Hand-over after the visit: micro servo for model-aircraft modules

The customer builds flap and tail modules for a large maker of model aircraft. They need a micro digital servo with metal gears, 100,000 a year. Their own price is reopened every year, so assembly time counts, and they won't change their horns, bays or receivers. This is a middle-priced servo: sound, but with no luxuries.

What it must do at 6 V:
- 3.5 kg cm (0.34 N m) stalled, and 0.10 s per 60 degrees without load
- move 1.1 kg on a 10 mm horn in normal use
- draw no more than 9 W stalled
- swing 60 degrees each way for pulses of 920 to 2120 microseconds, and never pass 100 degrees, even if the control fails
- have less than 1.5 degrees of free play at the horn

What it must fit:
- a cut-out of 23.6 x 12.4 mm with a 4 mm wide relief for the lead at one end, and two M2 screws 28 mm apart
- only the mounting ears may reach beyond the cut-out's outline, because a cover closes round the body; 36 mm over the ears
- 24 mm below the mounting face and 14 mm above it
- horns with a 20-tooth spline, 4.9 mm across, and an M2.5 screw; fitters push them on with up to 50 N
- a receiver that supplies 4.8 to 6 V, with three 0.64 mm square pins at 2.54 mm

Mass: under 16 g without the lead. The aircraft fly in dry weather, but are stored in damp sheds and land in dusty grass.

Our shop has plastic and metal injection moulding, presses, turning, milling, hobbing down to module 0.3, heat treatment, grinding and board assembly. Suppliers cover die casting, stamping, springs, plating, die-cut goods, motors, bearings and cable sets.

## Design

**What the horn asks of the drive**

Stalled, the output gives 0.34 N m, which is 34 N on a 10 mm horn. The working load is 1.1 × 9.81 × 0.01 = 0.108 N m, a third of that. A horn pressed on adds 50 N along the axis. The speed is 600 degrees a second, or 100 rpm.

The cut-out sets the motor. A 12 mm round can would leave 0.2 mm a side for the case. A brushed can 10 mm across, 8 mm over its flats and 11.8 mm long leaves about 0.8 mm of wall. It gives 25 g cm stalled and 25,000 rpm free, so the reduction must be near 240 : 1.

**Getting 237 : 1 into a 12 mm body**

| Question | Chosen | Alternative, and why it loses |
|---|---|---|
| Stages | four, none above 4.9 : 1 | three of 6.2 : 1 need a 62-tooth wheel; at module 0.2 it is 12.6 mm across, wider than the cut-out |
| Axes | gears stacked on two shafts 6 mm apart | a shaft for each gear puts motor and output 5.9 + 3 × 6 = 23.9 mm apart, longer than the cut-out |
| Fine gears | moulded steel, module 0.2 | our hobs stop at module 0.3, where a 49-tooth wheel is 15 mm across |
| Upper output bearing | ball bearing | a plain bush at friction 0.15 loses 96 N × 0.15 × 2.5 mm = 36 N mm, a tenth of the stall torque |
| Case | two covers on a middle part with a deck | a case split lengthwise divides every shaft seat between two mouldings |

The stages are 10:49, 11:49, 13:47 and 10:30. Gears A and C turn on a fixed middle shaft. Gear B turns on the output's own stem, under the output gear. The whole stack is 6.6 mm high.

The first three meshes are module 0.2. The last carries 0.34 / 0.0045 = 76 N, so it is module 0.3 with a 2.4 mm face. Pinions are shifted out by 0.5 module, which keeps ten teeth from being undercut; wheels are shifted in by as much, so the centres stay put. Gear B's pinion has 13 teeth because 11 would leave a 0.19 mm rim over its 1.5 mm bore; 13 leave 0.39 mm.

**Keeping 0.4 mm deep teeth in mesh**

The fine teeth overlap by only 0.4 mm. By estimate, their contact ratio of 1.4 to 1.5 falls to 1 when the centres stand 0.10 mm too far apart. One mould half therefore forms the seats of motor, middle shaft and stem bush in the deck. Gear bores are held to +0.021 mm, with 0.03 mm of running play. Wheels are thinned by 0.02 mm to give the backlash.

**Carrying the output**

A 5 x 8 x 2 ball bearing sits under the crown. A bronze bush in the deck holds the stem, with its top edge 9.7 mm below the bearing's centre.

- Bearing: the last mesh gives 50 N and a horn pulling the worst way 46 N, 96 N together.
- Stem: with the horn pulling the opposite way, the bush pushes back with 30 + 12 = 42 N, 4.9 mm below the output gear. On a 1.47 mm stem that is 42 × 4.9 / 0.312 = 660 MPa.  The stem is hardened to 50 HRC and is smooth where it bends.
- Push: 50 N goes through the stem's tip and its 3 mm collar into the bush and the deck. A pull goes into the ball bearing. The output has 0.1 mm of end play as drawn, but the limits on the five faces that set it add up to 0.25; they must be narrowed, or some outputs will bind.
- Stops: a tab on the output gear meets two shoulders in the cover, 90 degrees each side of centre. At stall they bear about 78 N on 0.86 mm², near 90 MPa.

**Does the motor reach the rating?**

25 g cm × 237 = 0.58 N m before losses. The lead's resistance takes 2 per cent of that, so the train must be 60 per cent efficient. I expect about 60 with greased teeth, and 55 to 77 over the likely range of friction. Free speed is 25,000 × 6 / 236.7 = 634 degrees a second, which leaves 5 per cent for drag.

**Pieces and how they are made**

| Piece | Material | Process | What that asks of the shape |
|---|---|---|---|
| Top cover, middle case, bottom cover | PA6-GF30 | injection moulding | walls near 0.8 mm, 0.6 degrees of draft, two-plate moulds |
| Gears A, B, C | 16MnCr5 | metal injection moulding, bore sized, case-hardened | wheel and pinion in one; the thick wheel C is cored out |
| Motor pinion | 16MnCr5, left soft | metal injection moulding, bore sized | a plain hub for the press |
| Output gear | 16MnCr5, nickel plated | metal injection moulding, then turned, tapped, sized and ground | cored from below; hardened at the teeth only |
| Output stem | 42CrMo4 | headed, hardened, ground | one small collar |
| Control board | FR4 | etched and reflowed | notched round the screw bosses |
| Label; insulating pad | PET; foam | die-cut | flat outlines |

At 100,000 a year, moulds pay for themselves and leave little cutting. Bought in are the motor, potentiometer, ball bearing, bush, middle shaft, four 1.2 x 22 screws, and the lead with its plug and tie.

**Feedback, board and lead**

A flat on the stem's foot turns a 5 kΩ potentiometer directly, so gear backlash stays outside the measurement. Its 210 degree track covers the 180 degrees between the stops. Its rotor floats along the axis and takes no thrust.

The board lies on the motor's rear boss and the shoulders of the potentiometer's legs, and is soldered to both, so no wires run between them. Four ribs in the bottom cover stand 0.3 mm clear of it, so that the screws don't bend it. The three-wire lead leaves through a notch at the lower seam, where a finger on the middle case squeezes the 1.1 mm wires into 0.9 mm.

**Building it from both sides**

1. Press the bush into the deck. Fit the motor, with its pinion on, from below, with glue.
2. From above: middle shaft, stem, gears A, B and C. Press on the output gear with the stem's foot on an anvil.
3. Lower the top cover with its bearing, then turn the servo over.
4. Fit the potentiometer, then the board with its pad and lead, and solder.
5. Fit the bottom cover and drive the four screws, which pass through the two lower case parts and bite into the top cover. Add the label.

The screws open the case again, but the board must be unsoldered to reach the motor.

**Check against the brief**

| Target | Verdict |
|---|---|
| 0.34 N m stalled | to be tested; 0.34 at 60 per cent efficiency, but 0.31 at 55, which would need a 28 g cm motor |
| 0.10 s per 60 degrees | to be tested; 0.095 s before drag; more than 5 per cent of that calls for a faster motor |
| 1.1 kg at 10 mm | met in torque: 0.108 N m against at least 0.31 stalled; how hot the motor gets on the 1 W or so that this costs is to be worked out |
| 9 W stalled | met; straight on 6 V the motor takes 6 V × 1.5 A = 9 W, and the electronics add about 0.03 W. But the lead's two supply wires, each about 0.2 m long at 0.21 ohm a metre, add 0.08 ohm to the motor's 4: 6² / 4.08 + 0.03 = 8.85 W. A motor that drew 2 per cent over 1.5 A would still miss, so it is bought with 1.5 A as its upper limit |
| 60 degrees each way, never past 100 | there is room for 60 each way, but the software that ties it to the pulses isn't in the model yet; the stops stand at 90, but a hit at full speed is to be worked out and tested: stall alone takes 90 of the 110 MPa or so that damp PA6-GF30 bears, so the tab may have to grow |
| Free play under 1.5 degrees | to be tested; estimate a little over 1 |
| Cut-out and screws | met; body 23.2 x 12, 2.1 mm holes 28 apart, and a lead 3.3 wide for the 4 mm relief. The ears are blended into the body only above, where a pull on the horn stretches them; blends below would be 23.5 long and leave 0.05 mm a side. Without them there is 0.2 mm a side, and a case that damp swells by 1 per cent, more than I expect, takes 0.12 of it |
| 36 over the ears, 24 below, 14 above | met: 32.2, 20.9 and 12.4 |
| Horn, its screw and 50 N push | met: 20 teeth, 4.9 across, M2.5; 50 N on the 7 mm² of deck under the bush is 7 MPa |
| Receiver supply and pins | met: three sockets at 2.54 for 0.64 mm pins; the logic needs 3.3 V of the 4.8 |
| Under 16 g | met: 13 g; the estimate with the plug is 14 |
| Damp and dust | to be tested; gears that rust would need plating |
| Price and assembly time | not costed; both are due before release |

Weak spots:
- At stall, plays, bending and damp may bring the fine meshes of some servos slightly under a contact ratio of 1. Working loads leave more. Closer limits on the shaft seats have to cure this.
- There are no seals, so dust can reach the grease. The output still needs a shielded bearing, which is 2.5 mm wide instead of 2 and so needs a deeper seat, and the lead's notch needs a seal.
- The board's height may scatter by up to 0.3 mm at the ribs, which uses up their clearance, so the ribs must be lowered a little.
- There is no brake; without supply, only friction holds the horn.

design.py (build123d, millimetres) builds the pieces and their assembly, and ends with product, the parts list, where each made piece names the folder of its shop programs. Its other words: bodies: what moves as one, the first standing still; joins: how the copies of a body hold; joints: a tree, each at 0 in the pose drawn; flexible: thin and springy; couples: gears, screws, belts and cables; cables: drawn only; order: each copy with the way it comes from, and how far; show: about six seconds of the product at work; in_place: wound, tied or threaded where it sits; yearly: how many are made in a year; spec: the ratings, loads, sizes and flows of such a product; drives: what moves each axis; tools: tool points with their payload; tolerances: datums, sizes and fits that matter, by piece. Part 1 of 2:

FILE: design.py
"""Micro digital servo with metal gears: 23.2 x 12 x 30, 13 g, 3.5 kg cm and 0.10 s per 60 degrees at 6 V.

The servo's own frame has its origin in the middle of the bottom face, x toward the cable end and z toward the spline.
The three case parts are drawn in that frame, and so is the control board, but with z from its own underside; most other pieces are drawn round their own axis or centre.
"""

import math
from functools import cache
from typing import NamedTuple

from build123d import *


# ---------------------------------------------------------------- case, outside
LENGTH, WIDTH, HEIGHT = 23.2, 12, 30
CORNER_R, EDGE_R, SMALL_R, SEAM_BREAK = 0.8, 0.4, 0.2, 0.1
DRAFT, TOWER_DRAFT = 0.6, 2
LOWER_SEAM, UPPER_SEAM, DECK_Z, TOWER_Z, TIP_Z = 6.6, 19, 25.7, 29.3, 33.3
EAR_Z, EAR_THICK, EAR_SPAN, EAR_R = 20.9, 2.4, 32.2, 1.3
EAR_PITCH, EAR_HOLE, EAR_SLOT = 28, 2.1, 1  # micro servo bay: two 2 mm screws 28 apart
TOWER_D, CROWN_D, LOBE_D, CAP_D, WAIST_R = 11.4, 9.4, 5.7, 2.8, 0.5
PIP_AT, PIP_D = (13.4, 3.6), 0.8
RECESS, RECESS_DEEP, RECESS_R = 2.6, 1.3, 1
NOTCH_WIDE, NOTCH_DEEP = 3.5, 2.3
LABEL_X, LABEL_SIZE, LABEL_R, LABEL_THICK = -7.4, (5.8, 10), 0.6, 0.1

# ---------------------------------------------------------------- case, inside
WALL, BASE_WALL, FLOOR, RIB = 0.8, 0.85, 0.9, 0.6
ROOM_R = WIDTH / 2 - WALL
LEAD_PINCH = 0.2  # the notch squeezes the lead's insulation
FIT, SNUG, LEAD_IN, MOUTH = 0.05, 0.02, 0.3, 0.15  # play a side of located and of seated parts, and the chamfers of large and small mouths
LIP_HIGH = 0.6
TONGUE_X, TONGUE_LONG, TONGUE_THICK = 1, 8, 0.4
SCREW_X, SCREW_Y, SCREW_HEAD_D, SCREW_HEAD_HIGH = 10.2, 4.6, 2.3, 1.1
SCREW_D, SCREW_PITCH, SCREW_LONG, SCREW_CROSS = 1.2, 0.4, 22, (1.2, 0.3, 0.45)
SCREW_HOLE, SCREW_PILOT, PILOT_DEEP, SCREW_BOSS = 1.4, 1, 4.9, 3
THRUST_HIGH, THRUST_D, END_PLAY = 0.2, 2.6, 0.2  # under and over the gears on the middle shaft
BUSH_BOSS_D, REST_BORE, STEM_HOLE = 5.6, 4.2, 2.2  # round the stem's bush, under gear B, and below the bush
MOTOR_WALL_X, POT_WALL_X, SHAFT_WEB = -1.4, 0.5, 3  # between motor and potentiometer
RIB_X, RIB_REACH, RIB_GAP = (-4, 6.6), 0.8, 0.3  # under the board's bare margins and clear of them, so that the cover never bends it


# ---------------------------------------------------------------- gear train
PRESSURE_ANGLE, TOOTH_DEPTH = math.radians(20), 2.2  # the depth in modules


class Gear(NamedTuple):
    module: float
    teeth: int
    shift: float
    addendum: float
    thinning: float

    @property
    def pitch_d(self):
        return self.module * self.teeth

    @property
    def tip_d(self):
        return self.module * (self.teeth + 2 * (self.addendum + self.shift))

    @property
    def root_d(self):
        return self.tip_d - 2 * TOOTH_DEPTH * self.module


# Pinions are shifted out and topped, for thick teeth with tip lands of 0.4 module. Wheels are shifted in by as much,
# have long teeth, for contact ratios of 1.4 to 1.5, and give all the backlash
PINION_FORM, WHEEL_FORM = (0.5, 0.9, 0), (-0.5, 1.1, 0.02)
FINE, COARSE = 0.2, 0.3  # modules
MOTOR_PINION, WHEEL_A = Gear(FINE, 10, *PINION_FORM), Gear(FINE, 49, *WHEEL_FORM)
PINION_A, WHEEL_B = Gear(FINE, 11, *PINION_FORM), WHEEL_A
PINION_B, WHEEL_C = Gear(FINE, 13, *PINION_FORM), Gear(FINE, 47, *WHEEL_FORM)
PINION_C, OUTPUT_GEAR = Gear(COARSE, 10, *PINION_FORM), Gear(COARSE, 30, *WHEEL_FORM)
STAGES = [(MOTOR_PINION, WHEEL_A), (PINION_A, WHEEL_B), (PINION_B, WHEEL_C), (PINION_C, OUTPUT_GEAR)]
RATIO = math.prod(wheel.teeth / pinion.teeth for pinion, wheel in STAGES)  # 237
SPLINE_D, SPLINE_ROOT_D, SPLINE_TEETH, SPLINE_LAND = 4.9, 4.3, 20, 0.12  # 20-tooth micro servo horn

OUTPUT_X = 5.6
MIDDLE_X = OUTPUT_X - (PINION_C.pitch_d + OUTPUT_GEAR.pitch_d) / 2
MOTOR_X = MIDDLE_X - (MOTOR_PINION.pitch_d + WHEEL_A.pitch_d) / 2
OUTPUT_AT, MIDDLE_AT, MOTOR_AT = (OUTPUT_X, 0), (MIDDLE_X, 0), (MOTOR_X, 0)

FACE_FIRST, FACE_A, FACE_B, FACE_C, FACE_OUT = 1.4, 0.7, 0.8, 1.8, 2.4
GEAR_GAP, GEAR_ROOM, BREAK = 0.3, 0.2, 0.1  # between wheels, round their tips, and on small edges
B_FLOAT, OUTPUT_FLOAT = 0.15, 0.1  # end play of gear B under the output gear, and of the output under its bearing
A_Z = UPPER_SEAM + THRUST_HIGH
B_Z = A_Z + FACE_A + GEAR_GAP
C_Z = B_Z + FACE_B + GEAR_GAP
OUT_Z = C_Z + FACE_C + GEAR_GAP
LONG_A, LONG_B, LONG_C = C_Z - A_Z, OUT_Z - B_Z - B_FLOAT, OUT_Z + FACE_OUT - C_Z  # over wheel and pinion
WEB_RING, WEB_THICK = (4.6, 7.6), 0.6  # the thicker wheels are cored out to a web
HUB_D, HUB_LONG = 2.6, 0.8  # under the motor pinion's teeth
PINION_Z = A_Z - GEAR_GAP - HUB_LONG

RUN, CLOSE, GRIP = 0.03, 0.02, 0.03  # on the diameter: the gears' running play, that of the motor's pilot and shaft, and a press
SHAFT_GRIP = 0.01  # glass-filled nylon bears a stretch of 1 in 100 round the middle shaft
GEAR_BORE, STEM_BORE = 1.2, 1.5  # on the middle shaft and on the stem
SHAFT_D, SHAFT_Z, SHAFT_LONG = GEAR_BORE - RUN, 16, 13
STEM_D, STEM_Z, STEM_LONG = STEM_BORE - RUN, 9.7, 17.2
STEM_FLAT, FOOT_LONG, KEY_LONG = 0.45, 3.4, 1  # the flat's distance from the axis, and its length at the foot and in the output gear
STEM_COLLAR_D, STEM_COLLAR_HIGH, STEM_ROOT_R = 3, 0.5, 0.1
BUSH_D, BUSH_LONG = 4, 3
BUSH_TOP = UPPER_SEAM - STEM_COLLAR_HIGH
BUSH_Z = BUSH_TOP - BUSH_LONG

BEARING_BORE, BEARING_D, BEARING_WIDE, BEARING_Z = 5, 8, 2, 27.2  # MR85
INNER_RING_D, OUTER_RING_BORE, RING_RELIEF = 6, 7, 0.1
JOURNAL_D, SHOULDER_D, CROWN_HOLE = 4.99, 5.8, 5.1
HORN_THREAD, HORN_PITCH, HORN_SINK = 2.5, 0.45, 2.9  # M2.5 horn screw
HORN_DEEP, HORN_DRILL_DEEP, DRILL_POINT = 4, 5, 118
STOP_WIDE, STOP_REACH, STOP_ROOM = 1.6, 4.85, 0.15  # the tab that meets the cover 90 degrees from centre
STOP_HIGH = BEARING_Z - GEAR_ROOM - OUT_Z - FACE_OUT
TRAVEL = 60  # to each side, for pulses of 920 to 2120 microseconds
VOLTS, STALL_TORQUE, SPEED = 6, 0.34, 600  # N m and degrees a second at the output
MOTOR_RPM, MOTOR_STALL, STALL_AMPS = 25000, 25, 1.5  # the motor's free speed, and its g cm and current stalled
HORN_RADIUS, HORN_PUSH = 10, 50  # at which the payload is rated, and the newtons with which a horn is pressed on

# ---------------------------------------------------------------- limits that keep the fine teeth in mesh and the output free
GEAR_BORE_BAND = (0, 0.021)  # under and over, after hardening
SHAFT_SEAT_BAND, SHAFT_HOLE_BAND = (-0.01, 0.055), (-0.025, 0.04)  # for the middle shaft, in the deck and in the cover
DECK_SEAT_BAND, BEARING_SEAT_BAND = (-0.02, 0.055), (-0.03, 0.06)  # for the motor's pilot and the bush, and for the bearing
ROOF_PLACE, FLOOR_PLACE, STEM_PLACE, SHOULDER_PLACE = 0.09, 0.06, 0.02, 0.04  # plus or minus, on the faces that set the output's end play

# ---------------------------------------------------------------- motor, potentiometer, board
MOTOR_D, MOTOR_FLATS, MOTOR_LONG, MOTOR_Z, END_CAP = 10, 8, 11.8, 17.3, 1.4
MOTOR_SHAFT_D, MOTOR_SHAFT_OUT, PILOT_D, PILOT_HIGH, REAR_BOSS_HIGH = 1, 3.3, 4, 0.6, 1.2
KNURL_D = 1.08  # on the motor's shaft, under the pinion's hub
MOTOR_HOLES, MOTOR_HOLE_D, TAB_PITCH, TAB_SIZE = 7.2, 1.4, 7.2, (1.2, 0.25, 2.6)
ARMATURE_D, ARMATURE_FROM, ARMATURE_TO, COMMUTATOR_D, CAN_END, ROTOR_FLOAT = 6, -8.6, -1.6, 2, 1, 0.1
POT_D, POT_HIGH, POT_Z, POT_POCKET, POT_HUB_D, POT_HUB_DEEP, POT_FLOAT = 8.5, 5.5, 7.3, 2.5, 3.6, 3.6, 0.2
POT_CORNER_R, POT_LEDGE, LEG_X, LEG_PITCH, LEG_SIZE, LEG_TIP = 0.6, 0.4, -3.4, 2.6, (0.3, 0.9), (0.3, 0.5, 1.6)
BOARD_FROM, BOARD_TO, BOARD_WIDE, BOARD_THICK, BOARD_NOTCH_R = -8.1, 10.2, 9.6, 0.8, 1.95
BOARD_TOP = MOTOR_Z - MOTOR_LONG - REAR_BOSS_HIGH
BOARD_Z = BOARD_TOP - BOARD_THICK
TAB_SLOT, LEG_HOLE, WIRE_HOLE = (1.6, 0.6), 0.7, 0.6
LEAD_PAD_X, LEAD_PAD_PITCH = 8.7, 1.5
PAD_X, PAD_SIZE, PAD_THICK = 5.4, (5, 7), 4

# ---------------------------------------------------------------- lead
WIRE_D = 1.1
PLUG_PITCH, PLUG_WIDE, PLUG_THICK, PLUG_LONG = 2.54, 7.7, 2.6, 14.4  # JR receiver plug, for 0.64 square pins
PLUG_GRIP_WIDE, PLUG_GRIP_LONG, PLUG_KEY, PLUG_NOSE = 8.4, 5, 0.6, 0.4
CAVITY, PIN_HOLE, NOSE_WALL = 1.7, 0.9, 0.6
WINDOW_FROM, WINDOW_TO, LATCH_TO, LATCH_WIDE = 5.5, 11, 8.4, 1.1
CONTACT_BOX, CONTACT_SHEET, CONTACT_FROM, CONTACT_NICK, CRIMP_LONG = 1.5, 0.2, 1.6, 0.8, 4
TIE_WIDE, TIE_THICK, TIE_WIRE, TIE_TAILS, TIE_TURN = 3.6, 0.1, 0.4, (2, 2.2), -15

LEAN = math.atan((EAR_SPAN - LENGTH) / 2 / EAR_Z)
SERVO = Plane(
    (0, 0, LENGTH / 2 * math.cos(LEAN)), x_dir=(0, math.sin(LEAN), math.cos(LEAN)), z_dir=(0, -math.cos(LEAN), math.sin(LEAN))
).location
TIE = Location((26.1, -7.7, 20.6), (-math.degrees(LEAN), 0, TIE_TURN))
PLUG = Location((25.3, -4.9, 28.9), (-math.degrees(LEAN), -4, 0))

UP = (Align.CENTER, Align.CENTER, Align.MIN)
DOWN = (Align.CENTER, Align.CENTER, Align.MAX)
SCREWS = [(sx * SCREW_X, sy * SCREW_Y) for sx in (1, -1) for sy in (1, -1)]
CABLE_SCREWS, MOTOR_SCREWS = SCREWS[:2], SCREWS[2:]


def level(z):
    return Plane.XY.offset(z)


def edges_at(builder, z):
    return builder.edges().filter_by(lambda e: abs(e.bounding_box().min.Z - z) < 1e-3 and abs(e.bounding_box().max.Z - z) < 1e-3)


def section(points):
    """A closed (radius, z) outline, to be revolved about z."""
    with BuildSketch(Plane.XZ) as outline:
        with BuildLine():
            Polyline(*points, close=True)
        make_face()
    return outline.sketch


def drafted(outline, z0, z1):
    """A prism on this outline at z0 that narrows upward by the mould's draft."""
    with BuildPart() as prism:
        with BuildSketch(level(z0)):
            add(outline)
        extrude(amount=z1 - z0)
        draft(prism.faces().filter_by(Plane.XY, reverse=True), level(z0), DRAFT)
    return prism.part


def blind_hole(d, depth, lead_in=MOUTH):
    """A cored hole from z = 0 downward, with a chamfer at its mouth."""
    with BuildPart() as hole:
        revolve(section([(0, 0), (d / 2 + lead_in, 0), (d / 2, -lead_in), (d / 2, -depth), (0, -depth)]), Axis.Z)
    return hole.part


def point_long(radius):
    return radius / math.tan(math.radians(DRILL_POINT / 2))


def bore(d, long):
    """A through hole from z = 0 upward, with a lead-in below and a broken edge above."""
    r = d / 2
    with BuildPart() as hole:
        revolve(section([(0, 0), (r + MOUTH, 0), (r, MOUTH), (r, long - FIT), (r + FIT, long), (0, long)]), Axis.Z)
    return hole.part


# ================================================================ gears
# Module 0.2 is finer than the shop's hobs, so each gear is one metal injection moulding, wheel and pinion together,
# and its running bore is sized after sintering
def flank_angle(gear, radius):
    """Half the angle, in degrees, that a tooth takes up at this radius."""
    thick = gear.module * (math.pi / 2 + 2 * gear.shift * math.tan(PRESSURE_ANGLE)) - gear.thinning
    roll = math.acos(min(gear.pitch_d / 2 * math.cos(PRESSURE_ANGLE) / radius, 1))
    return math.degrees(thick / gear.pitch_d + math.tan(PRESSURE_ANGLE) - PRESSURE_ANGLE - math.tan(roll) + roll)


def polar(radius, angle):
    return radius * math.cos(math.radians(angle)), radius * math.sin(math.radians(angle))


@cache
def tooth_outline(gear):
    """All involute teeth of a gear, with fully rounded roots; the first stands on +x."""
    root, tip, step = gear.root_d / 2, gear.tip_d / 2, 360 / gear.teeth
    foot = max(root + gear.module / 2, gear.pitch_d / 2 * math.cos(PRESSURE_ANGLE))
    flank = [(r, flank_angle(gear, r)) for r in (foot + (tip - foot) * (k / 4) ** 2 for k in range(5))]
    foot_angle, tip_angle = flank[0][1], flank[-1][1]
    with BuildSketch() as outline:
        with BuildLine():
            for middle in (k * step for k in range(gear.teeth)):
                for side in (-1, 1):
                    for stretch in (flank[:3], flank[2:]):
                        ThreePointArc(*[polar(r, middle + side * a) for r, a in stretch])
                CenterArc((0, 0), tip, middle - tip_angle, 2 * tip_angle)
                ThreePointArc(polar(foot, middle + foot_angle), polar(root, middle + step / 2), polar(foot, middle + step - foot_angle))
        make_face()
    return outline.sketch


def compound_gear(wheel, face, pinion, long, bore_d, cored):
    with BuildPart() as part:
        extrude(tooth_outline(wheel), amount=face)
        if cored:
            with BuildSketch(level(face)):
                Circle(WEB_RING[1] / 2)
                Circle(WEB_RING[0] / 2, mode=Mode.SUBTRACT)
            extrude(amount=WEB_THICK - face, mode=Mode.SUBTRACT)
        extrude(tooth_outline(pinion), amount=long)
        add(bore(bore_d, long), mode=Mode.SUBTRACT)
    return part.part


def make_motor_pinion():
    """The knurl of the motor's shaft bites into its thick, plain hub; under the teeth the shaft only guides it, so they don't swell."""
    with BuildPart() as part:
        Cylinder(HUB_D / 2, HUB_LONG, align=UP)
        extrude(tooth_outline(MOTOR_PINION), amount=HUB_LONG + FACE_FIRST)
        add(bore(MOTOR_SHAFT_D, HUB_LONG + FACE_FIRST), mode=Mode.SUBTRACT)
    return part.part


def make_gear_a():
    return compound_gear(WHEEL_A, FACE_A, PINION_A, LONG_A, GEAR_BORE, cored=False)


def make_gear_b():
    return compound_gear(WHEEL_B, FACE_B, PINION_B, LONG_B, STEM_BORE, cored=False)


def make_gear_c():
    return compound_gear(WHEEL_C, FACE_C, PINION_C, LONG_C, GEAR_BORE, cored=True)


def stem_socket(stock=0.0):
    """A D-shaped hole that is a light press on the stem's flatted ends, so that the feedback has no backlash."""
    with BuildSketch(mode=Mode.PRIVATE) as socket:
        Circle((STEM_D - GRIP) / 2 - stock)
        with Locations((0, STEM_FLAT - GRIP / 2 - stock)):
            Rectangle(STEM_D, STEM_D, align=(Align.CENTER, Align.MIN), mode=Mode.SUBTRACT)
    return socket.sketch


# Heights on the output gear, from its underside
OUT_SHOULDER, OUT_TIP, STEM_SEAT = BEARING_Z - OUTPUT_FLOAT - OUT_Z, TIP_Z - OUT_Z, STEM_Z + STEM_LONG - OUT_Z
STEM_GUIDE = STEM_SEAT - KEY_LONG
OUT_JOURNAL = BEARING_Z + BEARING_WIDE - OUT_Z
OUT_CORE_RING, OUT_CORE_DEEP = (3.4, 6.6), 1.8


def output_blank(face_stock=0.0, journal_stock=0.0, seat_stock=0.0):
    """The output gear as it is sintered, before its end is faced and tapped, its seat sized and its journal ground."""
    tip = OUT_TIP + face_stock
    half_land, step = math.degrees(SPLINE_LAND / SPLINE_D), 360 / SPLINE_TEETH
    serration = [(SPLINE_D / 2, -half_land), (SPLINE_D / 2, half_land), (SPLINE_ROOT_D / 2, step / 2 - half_land / 2), (SPLINE_ROOT_D / 2, step / 2 + half_land / 2)]
    with BuildPart() as part:
        extrude(tooth_outline(OUTPUT_GEAR), amount=FACE_OUT)
        with BuildSketch():
            Circle(OUT_CORE_RING[1] / 2)
            Circle(OUT_CORE_RING[0] / 2, mode=Mode.SUBTRACT)
        extrude(amount=OUT_CORE_DEEP, mode=Mode.SUBTRACT)

        # stop tab, and the shoulder and journal for the bearing
        with BuildSketch(level(FACE_OUT)):
            Circle(STOP_REACH)
            Rectangle(TOWER_D, STOP_WIDE, align=(Align.MIN, Align.CENTER), mode=Mode.INTERSECT)
        extrude(amount=STOP_HIGH)
        with Locations((0, 0, FACE_OUT)):
            Cylinder(SHOULDER_D / 2, OUT_SHOULDER - FACE_OUT, align=UP)
            Cylinder(JOURNAL_D / 2 + journal_stock, OUT_JOURNAL - FACE_OUT, align=UP)

        # spline, with a lead-in for the horn
        with BuildSketch(level(OUT_JOURNAL)):
            Polygon(*[polar(r, k * step + a) for k in range(SPLINE_TEETH) for r, a in serration], align=None)
        extrude(amount=tip - OUT_JOURNAL)
        land_r = SPLINE_ROOT_D / 2 - FIT
        corner = [(SPLINE_D / 2 + BREAK, OUT_TIP - EDGE_R), (land_r, OUT_TIP), (land_r, tip + 1), (SPLINE_D, tip + 1)]
        revolve(section(corner), Axis.Z, mode=Mode.SUBTRACT)

        # the stem's seat: a sliding guide as deep as the hardened teeth, then a soft D-shaped socket on whose floor the stem bears
        guide_r = STEM_BORE / 2 - seat_stock
        guide = [(0, 0), (STEM_BORE / 2 + MOUTH, 0), (guide_r, MOUTH + seat_stock), (guide_r, STEM_GUIDE), (0, STEM_GUIDE + point_long(guide_r))]
        revolve(section(guide), Axis.Z, mode=Mode.SUBTRACT)
        extrude(stem_socket(seat_stock), amount=STEM_SEAT, mode=Mode.SUBTRACT)
    return part.part


def make_output_gear():
    core_r = (HORN_THREAD - HORN_PITCH) / 2
    with BuildPart() as part:
        add(output_blank())
        with Locations(level(OUT_TIP)):
            CounterSinkHole(HORN_THREAD / 2, HORN_SINK / 2, HORN_DEEP, 90)
        drilled = [(0, OUT_TIP), (core_r, OUT_TIP), (core_r, OUT_TIP - HORN_DRILL_DEEP), (0, OUT_TIP - HORN_DRILL_DEEP - point_long(core_r))]
        revolve(section(drilled), Axis.Z, mode=Mode.SUBTRACT)
    return part.part


# Heights on the stem, from its foot
COLLAR_FROM, COLLAR_TO = BUSH_TOP - STEM_Z, UPPER_SEAM - STEM_Z
STEM_FLATS = [(0, FOOT_LONG), (STEM_LONG - KEY_LONG - SMALL_R, STEM_LONG)]


def make_output_stem():
    """It stands in the deck's bush, carries gear B, steadies the output gear and turns the potentiometer.
    A push on the spline goes through its tip and its collar into the bush. It is smooth wherever it bends."""
    with BuildPart() as part:
        Cylinder(STEM_D / 2, STEM_LONG, align=UP)
        chamfer(part.edges().filter_by(GeomType.CIRCLE), BREAK)
        with Locations((0, 0, COLLAR_FROM)):
            Cylinder(STEM_COLLAR_D / 2, STEM_COLLAR_HIGH, align=UP)
        fillet(edges_at(part, COLLAR_FROM) + edges_at(part, COLLAR_TO), STEM_ROOT_R)
        for start, end in STEM_FLATS:
            with Locations((0, STEM_FLAT, start)):
                Box(STEM_D, STEM_D, end - start, align=(Align.CENTER, Align.MIN, Align.MIN), mode=Mode.SUBTRACT)
    return part.part


# ================================================================ case
def rounded_boss(d, z0, z1):
    with BuildPart(level(z0), mode=Mode.PRIVATE) as boss:
        Cylinder(d / 2, z1 - z0, align=UP)
        fillet(edges_at(boss, z1), SMALL_R)
    return boss.part


def make_top_cover():
    ceiling, roof = DECK_Z - WALL, BEARING_Z + BEARING_WIDE
    gear_roof = OUT_Z + FACE_OUT + GEAR_ROOM
    stop_roof = gear_roof + STOP_HIGH
    with BuildPart() as part:
        # shell and ears, widest where the mould parts under the ears
        with BuildSketch(level(EAR_Z)) as outline:
            RectangleRounded(LENGTH, WIDTH, CORNER_R)
        extrude(amount=DECK_Z - EAR_Z, taper=DRAFT)
        fillet(edges_at(part, DECK_Z), EDGE_R)
        extrude(outline.sketch, amount=UPPER_SEAM - EAR_Z, taper=DRAFT)
        chamfer(edges_at(part, UPPER_SEAM), SEAM_BREAK)
        with BuildPart() as ears:
            with BuildSketch(level(EAR_Z)):
                RectangleRounded(EAR_SPAN, WIDTH, EAR_R)
            extrude(amount=EAR_THICK, taper=DRAFT)
            fillet(edges_at(ears, EAR_Z + EAR_THICK), SMALL_R)
        with BuildSketch(Plane.XZ):  # blends over each ear; under it they would use up the play in the cut-out
            with Locations((0, EAR_Z + EAR_THICK + SMALL_R)):
                Rectangle(LENGTH - BREAK + 2 * SMALL_R, EAR_THICK, align=(Align.CENTER, Align.MAX))
                with GridLocations(LENGTH - BREAK + 2 * SMALL_R, 0, 2, 1):
                    Circle(SMALL_R, mode=Mode.SUBTRACT)
        extrude(amount=WIDTH / 2 - CORNER_R, both=True)
        with BuildSketch(level(EAR_Z)):
            with PolarLocations(EAR_PITCH / 2, 2):
                Circle(EAR_HOLE / 2)
                Rectangle(EAR_SPAN - EAR_PITCH, EAR_SLOT, align=(Align.MIN, Align.CENTER))
        extrude(amount=EAR_THICK, mode=Mode.SUBTRACT)
        with Locations((*PIP_AT, EAR_Z + EAR_THICK - BREAK)):
            Sphere(PIP_D / 2)

        # tower over the output gear, with a lobe over the last pinion
        with BuildPart() as tower:
            with BuildSketch(level(DECK_Z - EDGE_R)):
                with Locations(OUTPUT_AT):
                    Circle(TOWER_D / 2)
                with Locations(MIDDLE_AT):
                    Circle(LOBE_D / 2)
                offset(amount=WAIST_R)
                offset(amount=-WAIST_R)
            extrude(amount=TOWER_Z - DECK_Z + EDGE_R, taper=TOWER_DRAFT)
            fillet(edges_at(tower, TOWER_Z), EDGE_R)
        for at, d in ((OUTPUT_AT, CROWN_D), (MIDDLE_AT, CAP_D)):
            with Locations(at):
                add(rounded_boss(d, TOWER_Z, HEIGHT))

        # room for the wheels, the output gear and its pinion
        with BuildSketch(level(UPPER_SEAM)):
            SlotCenterToCenter(2 * OUTPUT_X, 2 * ROOM_R)
        extrude(amount=ceiling - UPPER_SEAM, taper=DRAFT, mode=Mode.SUBTRACT)
        with Locations((*OUTPUT_AT, ceiling)):
            Cylinder(STOP_REACH + STOP_ROOM, gear_roof - ceiling, align=UP, mode=Mode.SUBTRACT)
        with Locations((*MIDDLE_AT, ceiling)):
            Cylinder(PINION_C.tip_d / 2 + GEAR_ROOM, C_Z + LONG_C + END_PLAY - ceiling, align=UP, mode=Mode.SUBTRACT)

        # the stop tab's track, which ends in two shoulders
        with BuildSketch(level(ceiling)) as track:
            with Locations(OUTPUT_AT):
                Circle(STOP_REACH + STOP_ROOM)
            with Locations((OUTPUT_X - STOP_WIDE / 2, 0)):
                Rectangle(TOWER_D, TOWER_D, align=(Align.MAX, Align.CENTER), mode=Mode.SUBTRACT)
        extrude(amount=stop_roof - ceiling, mode=Mode.SUBTRACT)

        # bearing seat, relieved over the inner ring, with a lead-in at both levels of its mouth
        seat_r = (BEARING_D - GRIP) / 2
        seat = [(0, ceiling), (seat_r, ceiling), (seat_r, roof), (OUTER_RING_BORE / 2, roof), (OUTER_RING_BORE / 2, roof + RING_RELIEF)]
        seat += [(CROWN_HOLE / 2, roof + RING_RELIEF), (CROWN_HOLE / 2, HEIGHT), (0, HEIGHT)]
        with Locations(OUTPUT_AT):
            add(revolve(section(seat), Axis.Z, mode=Mode.PRIVATE), mode=Mode.SUBTRACT)
        with BuildPart(mode=Mode.PRIVATE) as lead_in:
            with Locations((*OUTPUT_AT, stop_roof)):
                Cone(seat_r + SMALL_R, seat_r - FIT, SMALL_R + FIT, align=UP)
            extrude(track.sketch, amount=roof - ceiling, mode=Mode.INTERSECT)
            with Locations((*OUTPUT_AT, gear_roof)):
                Cone(seat_r + SMALL_R, seat_r - FIT, SMALL_R + FIT, align=UP)
        add(lead_in.part, mode=Mode.SUBTRACT)

        # blind holes with lead-ins: the middle shaft slides into its own, and the screws cut theirs
        holes = [(MIDDLE_AT, GEAR_BORE, C_Z + LONG_C + END_PLAY, SHAFT_Z + SHAFT_LONG + GEAR_ROOM, LEAD_IN)]
        holes += [(at, SCREW_PILOT, UPPER_SEAM, UPPER_SEAM + PILOT_DEEP, SMALL_R) for at in SCREWS]
        for at, d, mouth, end, lead_in in holes:
            with Locations(Pos(*at, mouth) * Rot(180, 0, 0)):
                add(blind_hole(d, end - mouth, lead_in), mode=Mode.SUBTRACT)
    return part.part


def motor_outline(play=0.0):
    with BuildSketch(mode=Mode.PRIVATE) as outline:
        Circle(MOTOR_D / 2 + play)
        Rectangle(MOTOR_FLATS + 2 * play, 2 * MOTOR_D, mode=Mode.INTERSECT)
    return outline.sketch


def pot_outline(play=0.0):
    """Round toward the cable end, square at the terminals."""
    half = POT_D / 2 + play
    with BuildSketch(mode=Mode.PRIVATE) as outline:
        with BuildLine():
            Polyline((0, half), (-half, half), (-half, -half), (0, -half))
            ThreePointArc((0, -half), (half, 0), (0, half))
        make_face()
        fillet(outline.vertices().group_by(Axis.X)[0], POT_CORNER_R)
    return outline.sketch


def screw_channel(at, play=0.0):
    """Beside the motor there is no space for a wall round a screw: it runs in a channel that is open to the inside."""
    inward = Vector(-math.copysign(1, at[0]), -math.copysign(1, at[1]))
    with BuildSketch() as channel:
        with Locations(Vector(at) + inward * SCREW_HOLE / 2):
            SlotCenterToCenter(inward.length * SCREW_HOLE, SCREW_HOLE + 2 * (SNUG + play), rotation=45 * inward.X * inward.Y)
    return channel.sketch


def room_outline(wall, from_x):
    """The inside of the middle case from from_x to the cable end, between the screw bosses."""
    with BuildSketch(mode=Mode.PRIVATE) as room:
        Rectangle(LENGTH - 2 * wall, WIDTH - 2 * wall)
        with Locations(*SCREWS):
            Circle(SCREW_BOSS / 2 + wall - WALL, mode=Mode.SUBTRACT)
        with Locations((from_x, 0)):
            Rectangle(LENGTH, WIDTH, align=(Align.MAX, Align.CENTER), mode=Mode.SUBTRACT)
    return room.sketch


def make_middle_case():
    under_deck, pot_top = UPPER_SEAM - FLOOR, POT_Z + POT_HIGH
    pocket_z, slope = pot_top - POT_POCKET, math.tan(math.radians(DRAFT))
    with BuildPart() as part:
        with BuildSketch(level(LOWER_SEAM)):
            RectangleRounded(LENGTH, WIDTH, CORNER_R)
        extrude(amount=UPPER_SEAM - LOWER_SEAM, taper=DRAFT)
        chamfer(edges_at(part, LOWER_SEAM) + edges_at(part, UPPER_SEAM), SEAM_BREAK)

        # on the deck: lips that locate the top cover, a thrust face for gear A and a rest for gear B
        with BuildSketch(level(UPPER_SEAM)):
            SlotCenterToCenter(2 * OUTPUT_X, 2 * (ROOM_R - FIT))
            SlotCenterToCenter(2 * OUTPUT_X, 2 * (ROOM_R - FIT - WALL), mode=Mode.SUBTRACT)
            Rectangle(2 * OUTPUT_X, WIDTH, mode=Mode.SUBTRACT)
        extrude(amount=LIP_HIGH)
        chamfer(edges_at(part, UPPER_SEAM + LIP_HIGH).filter_by(GeomType.CIRCLE).filter_by(lambda e: e.radius > ROOM_R - WALL), LEAD_IN)
        with Locations((*MIDDLE_AT, UPPER_SEAM)):
            Cylinder(THRUST_D / 2, THRUST_HIGH, align=UP)
        with BuildSketch(level(UPPER_SEAM)):
            with Locations(OUTPUT_AT):
                Circle(REST_BORE / 2 + WALL)
                Circle(REST_BORE / 2, mode=Mode.SUBTRACT)
            with Locations(MIDDLE_AT):
                Circle(WHEEL_A.tip_d / 2 + GEAR_GAP, mode=Mode.SUBTRACT)
        extrude(amount=B_Z - UPPER_SEAM)

        # from below: the motor's pocket, and the room for the wires
        with BuildSketch(level(LOWER_SEAM)):
            with Locations(MOTOR_AT):
                add(motor_outline(FIT + slope * (MOTOR_Z - LOWER_SEAM)))
        extrude(amount=MOTOR_Z - LOWER_SEAM, taper=DRAFT, mode=Mode.SUBTRACT)
        add(drafted(room_outline(WALL, MOTOR_X + MOTOR_FLATS / 4), LOWER_SEAM, pocket_z), mode=Mode.SUBTRACT)

        # cored out up to the deck, leaving two cross walls, and the bush's boss on three ribs
        with BuildSketch(mode=Mode.PRIVATE) as cells:
            add(room_outline(WALL + slope * (pocket_z - LOWER_SEAM), MOTOR_WALL_X))
            with Locations((POT_WALL_X, 0)):
                Rectangle(WALL, WIDTH, align=(Align.MIN, Align.CENTER), mode=Mode.SUBTRACT)
            with Locations(OUTPUT_AT):
                Circle(BUSH_BOSS_D / 2, mode=Mode.SUBTRACT)
                Rectangle(RIB, WIDTH, mode=Mode.SUBTRACT)
                Rectangle(LENGTH, RIB, align=(Align.MIN, Align.CENTER), mode=Mode.SUBTRACT)
            fillet(cells.vertices(), SMALL_R)
        add([drafted(cell, pocket_z, under_deck) for cell in cells.faces()], mode=Mode.SUBTRACT)

        # the potentiometer's keyed seat in the ribs, and the web that holds the middle shaft
        with Locations(OUTPUT_AT):
            add(drafted(pot_outline(SNUG + slope * POT_POCKET), pocket_z, pot_top), mode=Mode.SUBTRACT)
            add(drafted(pot_outline(-POT_LEDGE), pot_top, BUSH_Z - FLOOR), mode=Mode.SUBTRACT)
        with Locations(((MOTOR_WALL_X + POT_WALL_X) / 2, 0, under_deck)):
            Box(POT_WALL_X - MOTOR_WALL_X + WALL, SHAFT_WEB, under_deck - SHAFT_Z + WALL, align=DOWN)

        # seats for the motor's pilot, the middle shaft and the bush: one mould half forms all three, which holds their centres to 0.02
        with Locations((*MOTOR_AT, UPPER_SEAM)):
            Hole((PILOT_D + CLOSE) / 2)
        with Locations((*MIDDLE_AT, A_Z)):
            add(blind_hole(SHAFT_D - SHAFT_GRIP, A_Z - SHAFT_Z), mode=Mode.SUBTRACT)
        with Locations((*OUTPUT_AT, UPPER_SEAM)):
            add(blind_hole(BUSH_D - GRIP, UPPER_SEAM - BUSH_Z, (REST_BORE - BUSH_D + GRIP) / 2), mode=Mode.SUBTRACT)
            Hole(STEM_HOLE / 2)

        # holes for the screws
        with Locations(level(UPPER_SEAM)), Locations(*SCREWS):
            Hole(SCREW_HOLE / 2)
        with Locations(level(LOWER_SEAM)), Locations(*CABLE_SCREWS):
            Cone(SCREW_HOLE / 2 + slope * (MOTOR_Z - LOWER_SEAM), SCREW_HOLE / 2, MOTOR_Z - LOWER_SEAM, align=UP, mode=Mode.SUBTRACT)
        for at in MOTOR_SCREWS:
            add(drafted(screw_channel(at, slope * (MOTOR_Z - LOWER_SEAM)), LOWER_SEAM, MOTOR_Z - SMALL_R), mode=Mode.SUBTRACT)

        # rebates for the bottom cover's tongues; the finger that pinches the lead in its notch
        with Locations((TONGUE_X, 0, LOWER_SEAM)):
            Box(TONGUE_LONG + 2 * FIT, 2 * (ROOM_R + TONGUE_THICK), LIP_HIGH + END_PLAY, align=UP, mode=Mode.SUBTRACT)
        with Locations((LENGTH / 2 - FIT, 0, LOWER_SEAM)):
            Box(BASE_WALL, NOTCH_WIDE - 2 * FIT, NOTCH_DEEP - WIRE_D + LEAD_PINCH, align=(Align.MAX, Align.CENTER, Align.MAX))
    return part.part


def make_bottom_cover():
    ledge_z, room = RECESS_DEEP + FLOOR, (LENGTH - 2 * BASE_WALL, WIDTH - 2 * BASE_WALL)
    with BuildPart() as part:
        with BuildSketch(level(LOWER_SEAM)):
            RectangleRounded(LENGTH, WIDTH, CORNER_R)
        extrude(amount=-LOWER_SEAM, taper=DRAFT)
        chamfer(edges_at(part, LOWER_SEAM), SEAM_BREAK)
        with BuildSketch():
            with GridLocations(LENGTH, WIDTH, 2, 2):
                RectangleRounded(2 * RECESS, 2 * RECESS, RECESS_R)
        extrude(amount=RECESS_DEEP, mode=Mode.SUBTRACT)
        outside = edges_at(part, RECESS_DEEP).filter_by(lambda e: abs(e.center().X) > SCREW_X + RECESS_R or abs(e.center().Y) > SCREW_Y + RECESS_R)
        fillet(outside + edges_at(part, 0), SMALL_R)

        # room for the board and the motor's end, between the screw bosses
        with BuildSketch(level(LOWER_SEAM)):
            Rectangle(*room)
            with Locations(*SCREWS):
                Circle(SCREW_BOSS / 2, mode=Mode.SUBTRACT)
        extrude(amount=ledge_z - LOWER_SEAM, taper=DRAFT, mode=Mode.SUBTRACT)
        chamfer(edges_at(part, LOWER_SEAM).filter_by(lambda e: e.length > RECESS_R + LEAD_IN and 0 < e.center().X < SCREW_X and abs(e.center().Y) < SCREW_Y), LEAD_IN)
        with BuildSketch(level(ledge_z)):
            Rectangle(*(side - 2 * BREAK for side in room))
            with GridLocations(LENGTH, WIDTH, 2, 2):
                RectangleRounded(2 * (RECESS + FLOOR), 2 * (RECESS + FLOOR), RECESS_R + FLOOR, mode=Mode.SUBTRACT)
        extrude(amount=FLOOR - ledge_z, mode=Mode.SUBTRACT)
        with BuildSketch(level(LOWER_SEAM)):
            with Locations(MOTOR_AT):
                Circle(MOTOR_D / 2 + BREAK)
            Rectangle(*(side - FIT for side in room), mode=Mode.INTERSECT)
            add([screw_channel(at) for at in MOTOR_SCREWS])
        extrude(amount=MOTOR_Z - MOTOR_LONG - GEAR_ROOM - LOWER_SEAM, mode=Mode.SUBTRACT)

        # ribs that back the board outside its copper and parts, and tongues that locate the cover
        with Locations(*[(x, side * (room[1] - RIB_REACH) / 2, FLOOR) for x in RIB_X for side in (1, -1)]):
            Box(BASE_WALL, RIB_REACH, BOARD_Z - RIB_GAP - FLOOR, align=UP)
        with Locations((TONGUE_X, 0, LOWER_SEAM)), GridLocations(0, room[1] + TONGUE_THICK, 1, 2):
            Box(TONGUE_LONG, TONGUE_THICK, LIP_HIGH, align=UP)
        chamfer(edges_at(part, LOWER_SEAM + LIP_HIGH).filter_by(lambda e: abs(e.center().Y) > ROOM_R + SMALL_R), SMALL_R)

        # the lead's notch, and the screw holes
        with Locations((LENGTH / 2, 0, LOWER_SEAM)):
            Box(4 * WALL, NOTCH_WIDE, NOTCH_DEEP, align=DOWN, mode=Mode.SUBTRACT)
        with Locations(level(LOWER_SEAM)), Locations(*SCREWS):
            Hole(SCREW_HOLE / 2)
    return part.part


def make_label():
    with BuildPart() as part:
        with BuildSketch():
            RectangleRounded(*LABEL_SIZE, LABEL_R)
        extrude(amount=LABEL_THICK)
    return part.part


def make_insulating_pad():
    """Foam, squeezed by a quarter: it lies between the board and the potentiometer, and presses that into its seat."""
    with BuildPart() as part:
        with BuildSketch():
            RectangleRounded(*PAD_SIZE, CORNER_R)
        extrude(amount=PAD_THICK)
    return part.part


# ================================================================ electrics
LEAD_PADS = [(LEAD_PAD_X, k * LEAD_PAD_PITCH) for k in (-1, 0, 1)]  # ground, supply, signal
POT_PADS = [(OUTPUT_X + LEG_X, k * LEG_PITCH) for k in (-1, 0, 1)]  # 3.3 V, wiper, ground
TAB_PADS = [(MOTOR_X, side * TAB_PITCH / 2) for side in (-1, 1)]


def board_outline():
    """Notched 0.4 clear of the screw bosses at the cable end, and short of those at the motor's."""
    with BuildSketch(mode=Mode.PRIVATE) as outline:
        with Locations((BOARD_FROM, 0)):
            Rectangle(BOARD_TO - BOARD_FROM, BOARD_WIDE, align=(Align.MIN, Align.CENTER))
        with Locations(*CABLE_SCREWS):
            Circle(BOARD_NOTCH_R, mode=Mode.SUBTRACT)
    return outline.sketch


def make_control_board():
    """It lies on the motor's rear boss and the shoulders of the potentiometer's legs; tabs and legs are soldered from the open side."""
    with BuildPart() as part:
        with BuildSketch():
            add(board_outline())
            with Locations(*TAB_PADS):
                SlotOverall(*TAB_SLOT, mode=Mode.SUBTRACT)
            for pads, hole in ((LEAD_PADS, WIRE_HOLE), (POT_PADS, LEG_HOLE)):
                with Locations(*pads):
                    Circle(hole / 2, mode=Mode.SUBTRACT)
        extrude(amount=BOARD_THICK)
    return part.part


def make_motor_can():
    """Can, magnets and brush cap; the origin is on the front face."""
    with BuildPart() as part:
        extrude(motor_outline(), amount=-MOTOR_LONG)
        fillet(edges_at(part, 0), LEAD_IN)
        Cylinder(PILOT_D / 2, PILOT_HIGH, align=UP)
        chamfer(edges_at(part, PILOT_HIGH), SMALL_R)
        with Locations((0, 0, -MOTOR_LONG)):
            Cylinder(PILOT_D / 2, REAR_BOSS_HIGH, align=DOWN)
            with GridLocations(0, TAB_PITCH, 1, 2):
                Box(*TAB_SIZE, align=DOWN)
        with GridLocations(0, MOTOR_HOLES, 1, 2):
            Cylinder(MOTOR_HOLE_D / 2, CAN_END, align=DOWN, mode=Mode.SUBTRACT)
        with Locations((0, 0, END_CAP - MOTOR_LONG)):
            Cylinder(ARMATURE_D / 2 + SMALL_R, MOTOR_LONG - END_CAP - CAN_END, align=UP, mode=Mode.SUBTRACT)
        with Locations((0, 0, -MOTOR_LONG)):
            Cylinder((MOTOR_SHAFT_D + CLOSE) / 2, MOTOR_LONG + PILOT_HIGH, align=UP, mode=Mode.SUBTRACT)
    return part.part


def make_motor_rotor():
    with BuildPart() as part:
        with Locations((0, 0, FIT - MOTOR_LONG)):
            Cylinder(MOTOR_SHAFT_D / 2, MOTOR_LONG + MOTOR_SHAFT_OUT - FIT, align=UP)
        chamfer(edges_at(part, MOTOR_SHAFT_OUT), BREAK)
        with Locations((0, 0, PINION_Z - MOTOR_Z)):
            Cylinder(KNURL_D / 2, HUB_LONG, align=UP)  # a straight knurl, drawn plain over its crests
        with Locations((0, 0, ARMATURE_FROM)):
            Cylinder(ARMATURE_D / 2, ARMATURE_TO - ARMATURE_FROM, align=UP)
            Cylinder(COMMUTATOR_D / 2, ARMATURE_FROM + MOTOR_LONG - END_CAP - ROTOR_FLOAT, align=DOWN)  # commutator
        with Locations((0, 0, ARMATURE_TO)):
            Cylinder(COMMUTATOR_D / 2, -ARMATURE_TO - CAN_END - ROTOR_FLOAT, align=UP)  # thrust collar
    return part.part


def make_potentiometer():
    with BuildPart() as part:
        extrude(pot_outline(), amount=POT_HIGH)
        chamfer(edges_at(part, POT_HIGH), SMALL_R)
        with Locations((0, 0, POT_HIGH)):
            Cylinder(POT_HUB_D / 2 + FIT, POT_HUB_DEEP, align=DOWN, mode=Mode.SUBTRACT)
        with Locations((LEG_X, 0)), GridLocations(0, LEG_PITCH, 1, 3):
            Box(*LEG_SIZE, POT_Z - BOARD_TOP, align=DOWN)
            with Locations((0, 0, BOARD_TOP - POT_Z)):
                Box(*LEG_TIP, align=DOWN)
        chamfer(part.edges().filter_by(Axis.X).group_by(Axis.Z)[0], SMALL_R)
    return part.part


def make_potentiometer_rotor():
    """It floats along its axis by more than the output's end play, so that it takes no thrust."""
    long = POT_HUB_DEEP - POT_FLOAT
    with BuildPart() as part:
        Cylinder(POT_HUB_D / 2, long, align=UP)
        extrude(stem_socket(), amount=long, mode=Mode.SUBTRACT)
        with Locations((0, 0, long)):
            Cone(STEM_FLAT - FIT, STEM_D / 2 + LEAD_IN, 2 * LEAD_IN, align=DOWN, mode=Mode.SUBTRACT)
    return part.part


def make_plug_housing():
    """The wires enter at z = 0; the latches lie in the -y face."""
    with BuildPart() as part:
        Box(PLUG_WIDE, PLUG_THICK, PLUG_LONG, align=UP)
        chamfer(part.edges().filter_by(Axis.Z).group_by(Axis.Y)[-1], PLUG_KEY)
        chamfer(part.edges().filter_by(Axis.Y).group_by(Axis.Z)[-1], PLUG_NOSE)
        Box(PLUG_GRIP_WIDE, PLUG_THICK, PLUG_GRIP_LONG, align=UP)
        with GridLocations(PLUG_PITCH, 0, 3, 1):
            Box(CAVITY, CAVITY, PLUG_LONG - NOSE_WALL, align=UP, mode=Mode.SUBTRACT)
            Box(PIN_HOLE, PIN_HOLE, PLUG_LONG, align=UP, mode=Mode.SUBTRACT)
            with Locations((0, -PLUG_THICK / 2, WINDOW_FROM)):
                Box(CAVITY, PLUG_THICK, WINDOW_TO - WINDOW_FROM, align=UP, mode=Mode.SUBTRACT)
                Box(LATCH_WIDE, (PLUG_THICK - CAVITY) / 2, LATCH_TO - WINDOW_FROM, align=(Align.CENTER, Align.MIN, Align.MIN))
            with Locations((0, -CAVITY / 2, LATCH_TO)):
                Box(LATCH_WIDE, EDGE_R, WALL, align=(Align.CENTER, Align.MIN, Align.MAX))  # barb behind the socket
    return part.part

def make_plug_contact():
    box_from, box_to = LATCH_TO + FIT, PLUG_LONG - NOSE_WALL - FIT
    with BuildPart() as part:
        with Locations((0, 0, box_from)):
            Box(CONTACT_BOX, CONTACT_BOX, box_to - box_from, align=UP)
            Box(CONTACT_BOX - 2 * CONTACT_SHEET, CONTACT_BOX - 2 * CONTACT_SHEET, box_to - box_from, align=UP, mode=Mode.SUBTRACT)
        with Locations((0, -CONTACT_BOX / 2, WINDOW_TO - CONTACT_NICK)), GridLocations(CONTACT_BOX, 0, 2, 1):
            Box(3 * CONTACT_SHEET, CONTACT_BOX, CONTACT_SHEET * 2, mode=Mode.SUBTRACT)
        with Locations((0, CONTACT_BOX / 2, CONTACT_FROM)):
            Box(LATCH_WIDE, CONTACT_SHEET, box_from - CONTACT_FROM, align=(Align.CENTER, Align.MAX, Align.MIN))
        with Locations((0, 0, CONTACT_FROM)):
            Cylinder(CONTACT_BOX / 2 - SNUG, CRIMP_LONG, align=UP)
            Cylinder(WIRE_D / 2, CRIMP_LONG, align=UP, mode=Mode.SUBTRACT)
    return part.part


def make_twist_tie():
    """Foil on a wire, once round the four passes of the lead, with its two ends twisted."""
    wide, deep = 3 * WIRE_D + BREAK, 4 * WIRE_D + BREAK
    with BuildPart() as part:
        for high, thick in ((TIE_WIDE, TIE_THICK), (TIE_WIRE, TIE_WIRE - TIE_THICK)):
            with BuildSketch():
                RectangleRounded(wide + 2 * thick, deep + 2 * thick, WIRE_D / 2 + thick)
            extrude(amount=high / 2, both=True)
        ends = (((-wide / 2, -deep / 4, 0), (-1, -0.6, 0.3)), ((wide / 4, deep / 2, -TIE_WIDE / 4), (0.2, 1, -0.7)))
        for long, (root, way) in zip(TIE_TAILS, ends):
            with BuildSketch(*[Plane(root, z_dir=way).offset(k * long / 4 - TIE_WIRE) * Rot(0, 0, 90 + 25 * k) for k in range(6)]):
                Ellipse(TIE_WIDE * 0.4, TIE_WIRE / 2)
            loft()
        with BuildSketch():
            RectangleRounded(wide, deep, WIRE_D / 2)
        extrude(amount=TIE_WIDE, both=True, mode=Mode.SUBTRACT)
    return part.part


# ================================================================ standard parts
def make_case_screw():
    head_r, tip = SCREW_HEAD_D / 2, [(0, -SCREW_LONG), (SCREW_D / 4, -SCREW_LONG), (SCREW_D / 2, SCREW_PITCH - SCREW_LONG)]
    with BuildPart() as part:
        revolve(section([*tip, (SCREW_D / 2, 0), (head_r, 0), (head_r, SCREW_HEAD_HIGH), (0, SCREW_HEAD_HIGH)]), Axis.Z)
        fillet(edges_at(part, SCREW_HEAD_HIGH), EDGE_R)
        with Locations((0, 0, SCREW_HEAD_HIGH)), PolarLocations(0, 2, angular_range=180):
            Box(*SCREW_CROSS, align=DOWN, mode=Mode.SUBTRACT)
    return part.part


def make_middle_shaft():
    with BuildPart() as part:
        Cylinder(SHAFT_D / 2, SHAFT_LONG, align=UP)
        chamfer(part.edges().filter_by(GeomType.CIRCLE), BREAK)
    return part.part


def ring(outer_d, inner_d, wide, edge):
    with BuildPart() as part:
        Cylinder(outer_d / 2, wide, align=UP)
        Cylinder(inner_d / 2, wide, align=UP, mode=Mode.SUBTRACT)
        chamfer(part.edges().filter_by(GeomType.CIRCLE), edge)
    return part.part


def make_stem_bush():
    return ring(BUSH_D, STEM_BORE, BUSH_LONG, MOUTH)


def make_bearing_inner_ring():
    return ring(INNER_RING_D, BEARING_BORE, BEARING_WIDE, BREAK)


def make_bearing_outer_ring():
    return ring(BEARING_D, INNER_RING_D + 2 * FIT, BEARING_WIDE, BREAK)


# ================================================================ assembly
def meshing(gear, at, mate, mate_at, mate_turn):
    """The turn at which a gear's teeth stand in the gaps of its mate."""
    bearing = math.degrees(math.atan2(at[1] - mate_at[1], at[0] - mate_at[0]))
    return (bearing + 180 + (180 - (mate_turn - bearing) * mate.teeth) / gear.teeth) % (360 / gear.teeth)


TURN_C = meshing(PINION_C, MIDDLE_AT, OUTPUT_GEAR, OUTPUT_AT, 0)
TURN_B = meshing(PINION_B, OUTPUT_AT, WHEEL_C, MIDDLE_AT, TURN_C)
TURN_A = meshing(PINION_A, MIDDLE_AT, WHEEL_B, OUTPUT_AT, TURN_B)
TURN_MOTOR = meshing(MOTOR_PINION, MOTOR_AT, WHEEL_A, MIDDLE_AT, TURN_A)


def place(at, z, turn=0.0):
    return SERVO * Location((*at, z), (0, 0, turn))


def point(at, z, frame=SERVO):
    return list((frame * Pos(*at, z)).position)


def way(x, y, z, frame=SERVO):
    return list((frame * Pos(x, y, z)).position - frame.position)


if __name__ == "__main__":
    screw, contact = make_case_screw(), make_plug_contact()
    assembly = Compound(children=[
        SERVO * make_middle_case(),  # Middle case-1
        SERVO * make_top_cover(),  # Top cover-1
        SERVO * make_bottom_cover(),  # Bottom cover-1
        *[place(at, RECESS_DEEP) * Rot(180, 0, 0) * screw for at in SCREWS],  # Case screw
        place((LABEL_X, 0), DECK_Z) * make_label(),  # Label-1
        place(MOTOR_AT, MOTOR_Z) * make_motor_can(),  # Motor can-1
        place(MOTOR_AT, MOTOR_Z) * make_motor_rotor(),  # Motor rotor-1
        place(MOTOR_AT, PINION_Z, TURN_MOTOR) * make_motor_pinion(),  # Motor pinion-1
        place(MIDDLE_AT, SHAFT_Z) * make_middle_shaft(),  # Middle shaft-1
        place(MIDDLE_AT, A_Z, TURN_A) * make_gear_a(),  # Gear A-1
        place(OUTPUT_AT, B_Z, TURN_B) * make_gear_b(),  # Gear B-1
        place(MIDDLE_AT, C_Z, TURN_C) * make_gear_c(),  # Gear C-1
        place(OUTPUT_AT, OUT_Z) * make_output_gear(),  # Output gear-1
        place(OUTPUT_AT, STEM_Z) * make_output_stem(),  # Output stem-1
        place(OUTPUT_AT, BUSH_Z) * make_stem_bush(),  # Stem bush-1
        place(OUTPUT_AT, BEARING_Z) * make_bearing_inner_ring(),  # Bearing inner ring-1
        place(OUTPUT_AT, BEARING_Z) * make_bearing_outer_ring(),  # Bearing outer ring-1
        place(OUTPUT_AT, POT_Z) * make_potentiometer(),  # Potentiometer-1
        place(OUTPUT_AT, POT_Z + POT_HIGH - POT_HUB_DEEP + POT_FLOAT) * make_potentiometer_rotor(),  # Potentiometer rotor-1
        place((0, 0), BOARD_TOP) * Rot(180, 0, 0) * make_control_board(),  # Control board-1
        place((PAD_X, 0), BOARD_TOP) * make_insulating_pad(),  # Insulating pad-1
        PLUG * make_plug_housing(),  # Plug housing-1
        *[PLUG * Pos(k * PLUG_PITCH, 0, 0) * contact for k in (1, 0, -1)],  # Plug contact
        TIE * make_twist_tie(),  # Twist tie-1
    ])

# ================================================================ wiring
SIDES = (-1, 0, 1)  # brown, red, orange
NOTCH_Z = LOWER_SEAM - NOTCH_DEEP + (WIRE_D - LEAD_PINCH) / 2


def through_tie(layer, down):
    """Where one of the four passes enters and leaves the tie."""
    return [(*point((0, (layer - 1.5) * WIRE_D), z * (1 if down else -1), TIE), TIE_TURN) for z in (TIE_WIDE / 2, -TIE_WIDE / 2)]


# The middle wire of the coiled lead: x, y, z, and the bearing of the ribbon's brown edge
ARCH = [(0.9, -1.7, 27, 10), (3.6, -2.9, 32.4, 40), (7.8, -3.7, 37.3, 70), (13, -3.8, 40, 80), (18.5, -5, 39, 70), (22.7, -6.5, 34.5, 45), (25.2, -8.1, 29, 15)]
OUTER_LOOP = [(25.3, -12.6, 15, -15), (24.6, -15.5, 10.8, -15), (24.7, -16.5, 6.4, -15), (25.2, -15.3, 2.8, -15), (26.2, -12.6, 1, -15), (27, -9.5, 1.8, -20), (27, -7.7, 5.1, -20), (26.2, -7, 11.2, -20)]
TOP_LOOP = [(25.8, -2.9, 26.3, -25), (26.6, 1.7, 31.2, -30), (27.1, 5.7, 36, -35), (26, 6.6, 40.6, -40), (23.2, 4.3, 43.2, -45), (20.9, 1, 41.6, -40), (20.6, -0.7, 37.2, -30), (22.1, -2.2, 31.2, -20), (24.6, -4.4, 26.1, -15)]
INNER_LOOP = [(25.7, -8.5, 13, -20), (26.1, -8.8, 7.7, -20), (26.3, -10.2, 3.9, -20), (25.7, -13.1, 2.9, -15), (25, -15.3, 6.2, -15), (24.9, -14.3, 10.6, -15), (25.5, -11.5, 14.6, -15)]
HANK = [*ARCH, *through_tie(0, True), *OUTER_LOOP, *through_tie(3, False), *TOP_LOOP, *through_tie(2, True), *INNER_LOOP, *through_tie(1, False)]


def lead_wire(side):
    """From its pad on the board, through the notch and the hank, into its contact."""
    out, along = way(1, 0, 0), way(0, 0, 1, PLUG)
    start = [(point(LEAD_PADS[side + 1], BOARD_TOP + WIRE_D / 2), out)]
    start += [(point((x, side * WIRE_D), NOTCH_Z), out) for x in (LENGTH / 2 - WALL, LENGTH / 2)]
    end = [(point((-side * PLUG_PITCH, 0), z, PLUG), along) for z in (0, CONTACT_FROM + CRIMP_LONG / 2)]
    centres = [Vector(point((LENGTH / 2, 0), NOTCH_Z)), *(Vector(row[:3]) for row in HANK), PLUG.position]
    hank = []
    for before, here, after, row in zip(centres, centres[1:], centres[2:], HANK):
        heading = ((here - before).normalized() + (after - here).normalized()).normalized()
        edge = Vector(*polar(1, row[3]))
        across = (edge - heading * edge.dot(heading)).normalized()
        hank.append((list(here - across * side * WIRE_D), list(heading)))
    return [["case", at, heading] for at, heading in start + hank + end]


# ================================================================ product
FROM_ABOVE, FROM_BELOW = way(0, 0, 1), way(0, 0, -1)
CASE_LOOK = {"material": "PA6-GF30", "finish": "#2b2928 plastic"}
GEAR_STEEL = {"material": "case-hardening steel 16MnCr5", "finish": "steel"}
STEM_STEEL = {"material": "alloy steel 42CrMo4", "finish": "steel"}
MOTOR = f"brushed DC motor 10 x 8 x 11.8, neodymium magnets, knurled shaft, {VOLTS} V, {MOTOR_RPM} rpm free, {MOTOR_STALL} g cm and at most {STALL_AMPS} A stalled"
POT = "carbon potentiometer 5 kOhm, 210 degrees, 8.5 mm, floating rotor with a D hole, board legs"
BEARING = "ball bearing MR85 5 x 8 x 2"
JR_PLUG = "JR servo plug, 3 gilt crimp sockets at 2.54, 3 A"


def hinge(name, at, z, **more):
    return {"name": name, "type": "hinge", "on": "case", "moves": name, "at": point(at, z), "axis": FROM_ABOVE, **more}


def mesh(follows, drive, small, large, between):
    return {"follows": follows, "drive": drive, "ratio": -large.teeth / small.teeth, "between": between}


def put(*copies, side=FROM_ABOVE, travel=12):
    return {"put": list(copies), "from": side, "travel": travel}


def bore_limits(at, z, d, band):
    return {"at": [*at, z], "d": d, "size": list(band)}


def face_limits(at, z, across, band):
    return {"at": [at[0] + across / 2, at[1], z], "place": band}


product = {
    "name": "Micro digital metal-gear servo",
    "yearly": 100000,
    "pieces": {
        "Top cover": {"folder": "top_cover", **CASE_LOOK},
        "Middle case": {"folder": "middle_case", **CASE_LOOK},
        "Bottom cover": {"folder": "bottom_cover", **CASE_LOOK},
        "Label": {"folder": "label", "material": "PET", "finish": "#141414 plastic"},
        "Output gear": {"folder": "output_gear", **GEAR_STEEL, "finish": "nickel"},
        "Output stem": {"folder": "output_stem", **STEM_STEEL},
        "Motor pinion": {"folder": "motor_pinion", **GEAR_STEEL},
        "Gear A": {"folder": "gear_a", **GEAR_STEEL},
        "Gear B": {"folder": "gear_b", **GEAR_STEEL},
        "Gear C": {"folder": "gear_c", **GEAR_STEEL},
        "Control board": {"folder": "control_board", "material": "FR4", "finish": "green"},
        "Insulating pad": {"folder": "insulating_pad", "material": "foam", "finish": "dark grey foam"},
        "Case screw": {
            "bought": f"micro pan-head screw for plastics {SCREW_D} x {SCREW_LONG}, cross recess 00", "material": "steel", "finish": "nickel", "grams": 0.2,
            "threads": [{"male": True, "d": SCREW_D, "pitch": -SCREW_PITCH, "from": [0, 0, 0], "to": [0, 0, -SCREW_LONG]}],
        },
        "Middle shaft": {"bought": f"hardened and ground steel pin {SHAFT_D:g} x {SHAFT_LONG}, 60 HRC", "material": "bearing steel 100Cr6", "finish": "steel", "grams": 0.11},
        "Stem bush": {"bought": f"oiled sintered bronze bush {STEM_BORE} x {BUSH_D} x {BUSH_LONG}", "material": "sintered bronze", "finish": "bronze", "grams": 0.21},
        "Bearing inner ring": {"bought": BEARING, "material": "bearing steel 100Cr6", "finish": "steel", "grams": 0.1},
        "Bearing outer ring": {"bought": BEARING, "material": "bearing steel 100Cr6", "finish": "steel", "grams": 0.2},
        "Motor can": {"bought": MOTOR, "material": "steel", "finish": "zinc steel", "grams": 2.7},
        "Motor rotor": {"bought": MOTOR, "material": "steel", "finish": "copper", "grams": 0.9},
        "Potentiometer": {"bought": POT, "material": "PBT-GF30", "finish": "#3f9b55 plastic", "grams": 0.4},
        "Potentiometer rotor": {"bought": POT, "material": "acetal (POM)", "finish": "white plastic", "grams": 0.05},
        "Plug housing": {"bought": JR_PLUG, "material": "PA6", "finish": "#3a3a3c plastic", "grams": 0.2},
        "Plug contact": {"bought": JR_PLUG, "material": "phosphor bronze", "finish": "gold", "grams": 0.07},
        "Twist tie": {"bought": "gold foil twist tie 3.6 wide", "material": "PET", "finish": "gold", "grams": 0.05, "flexible": True},
    },
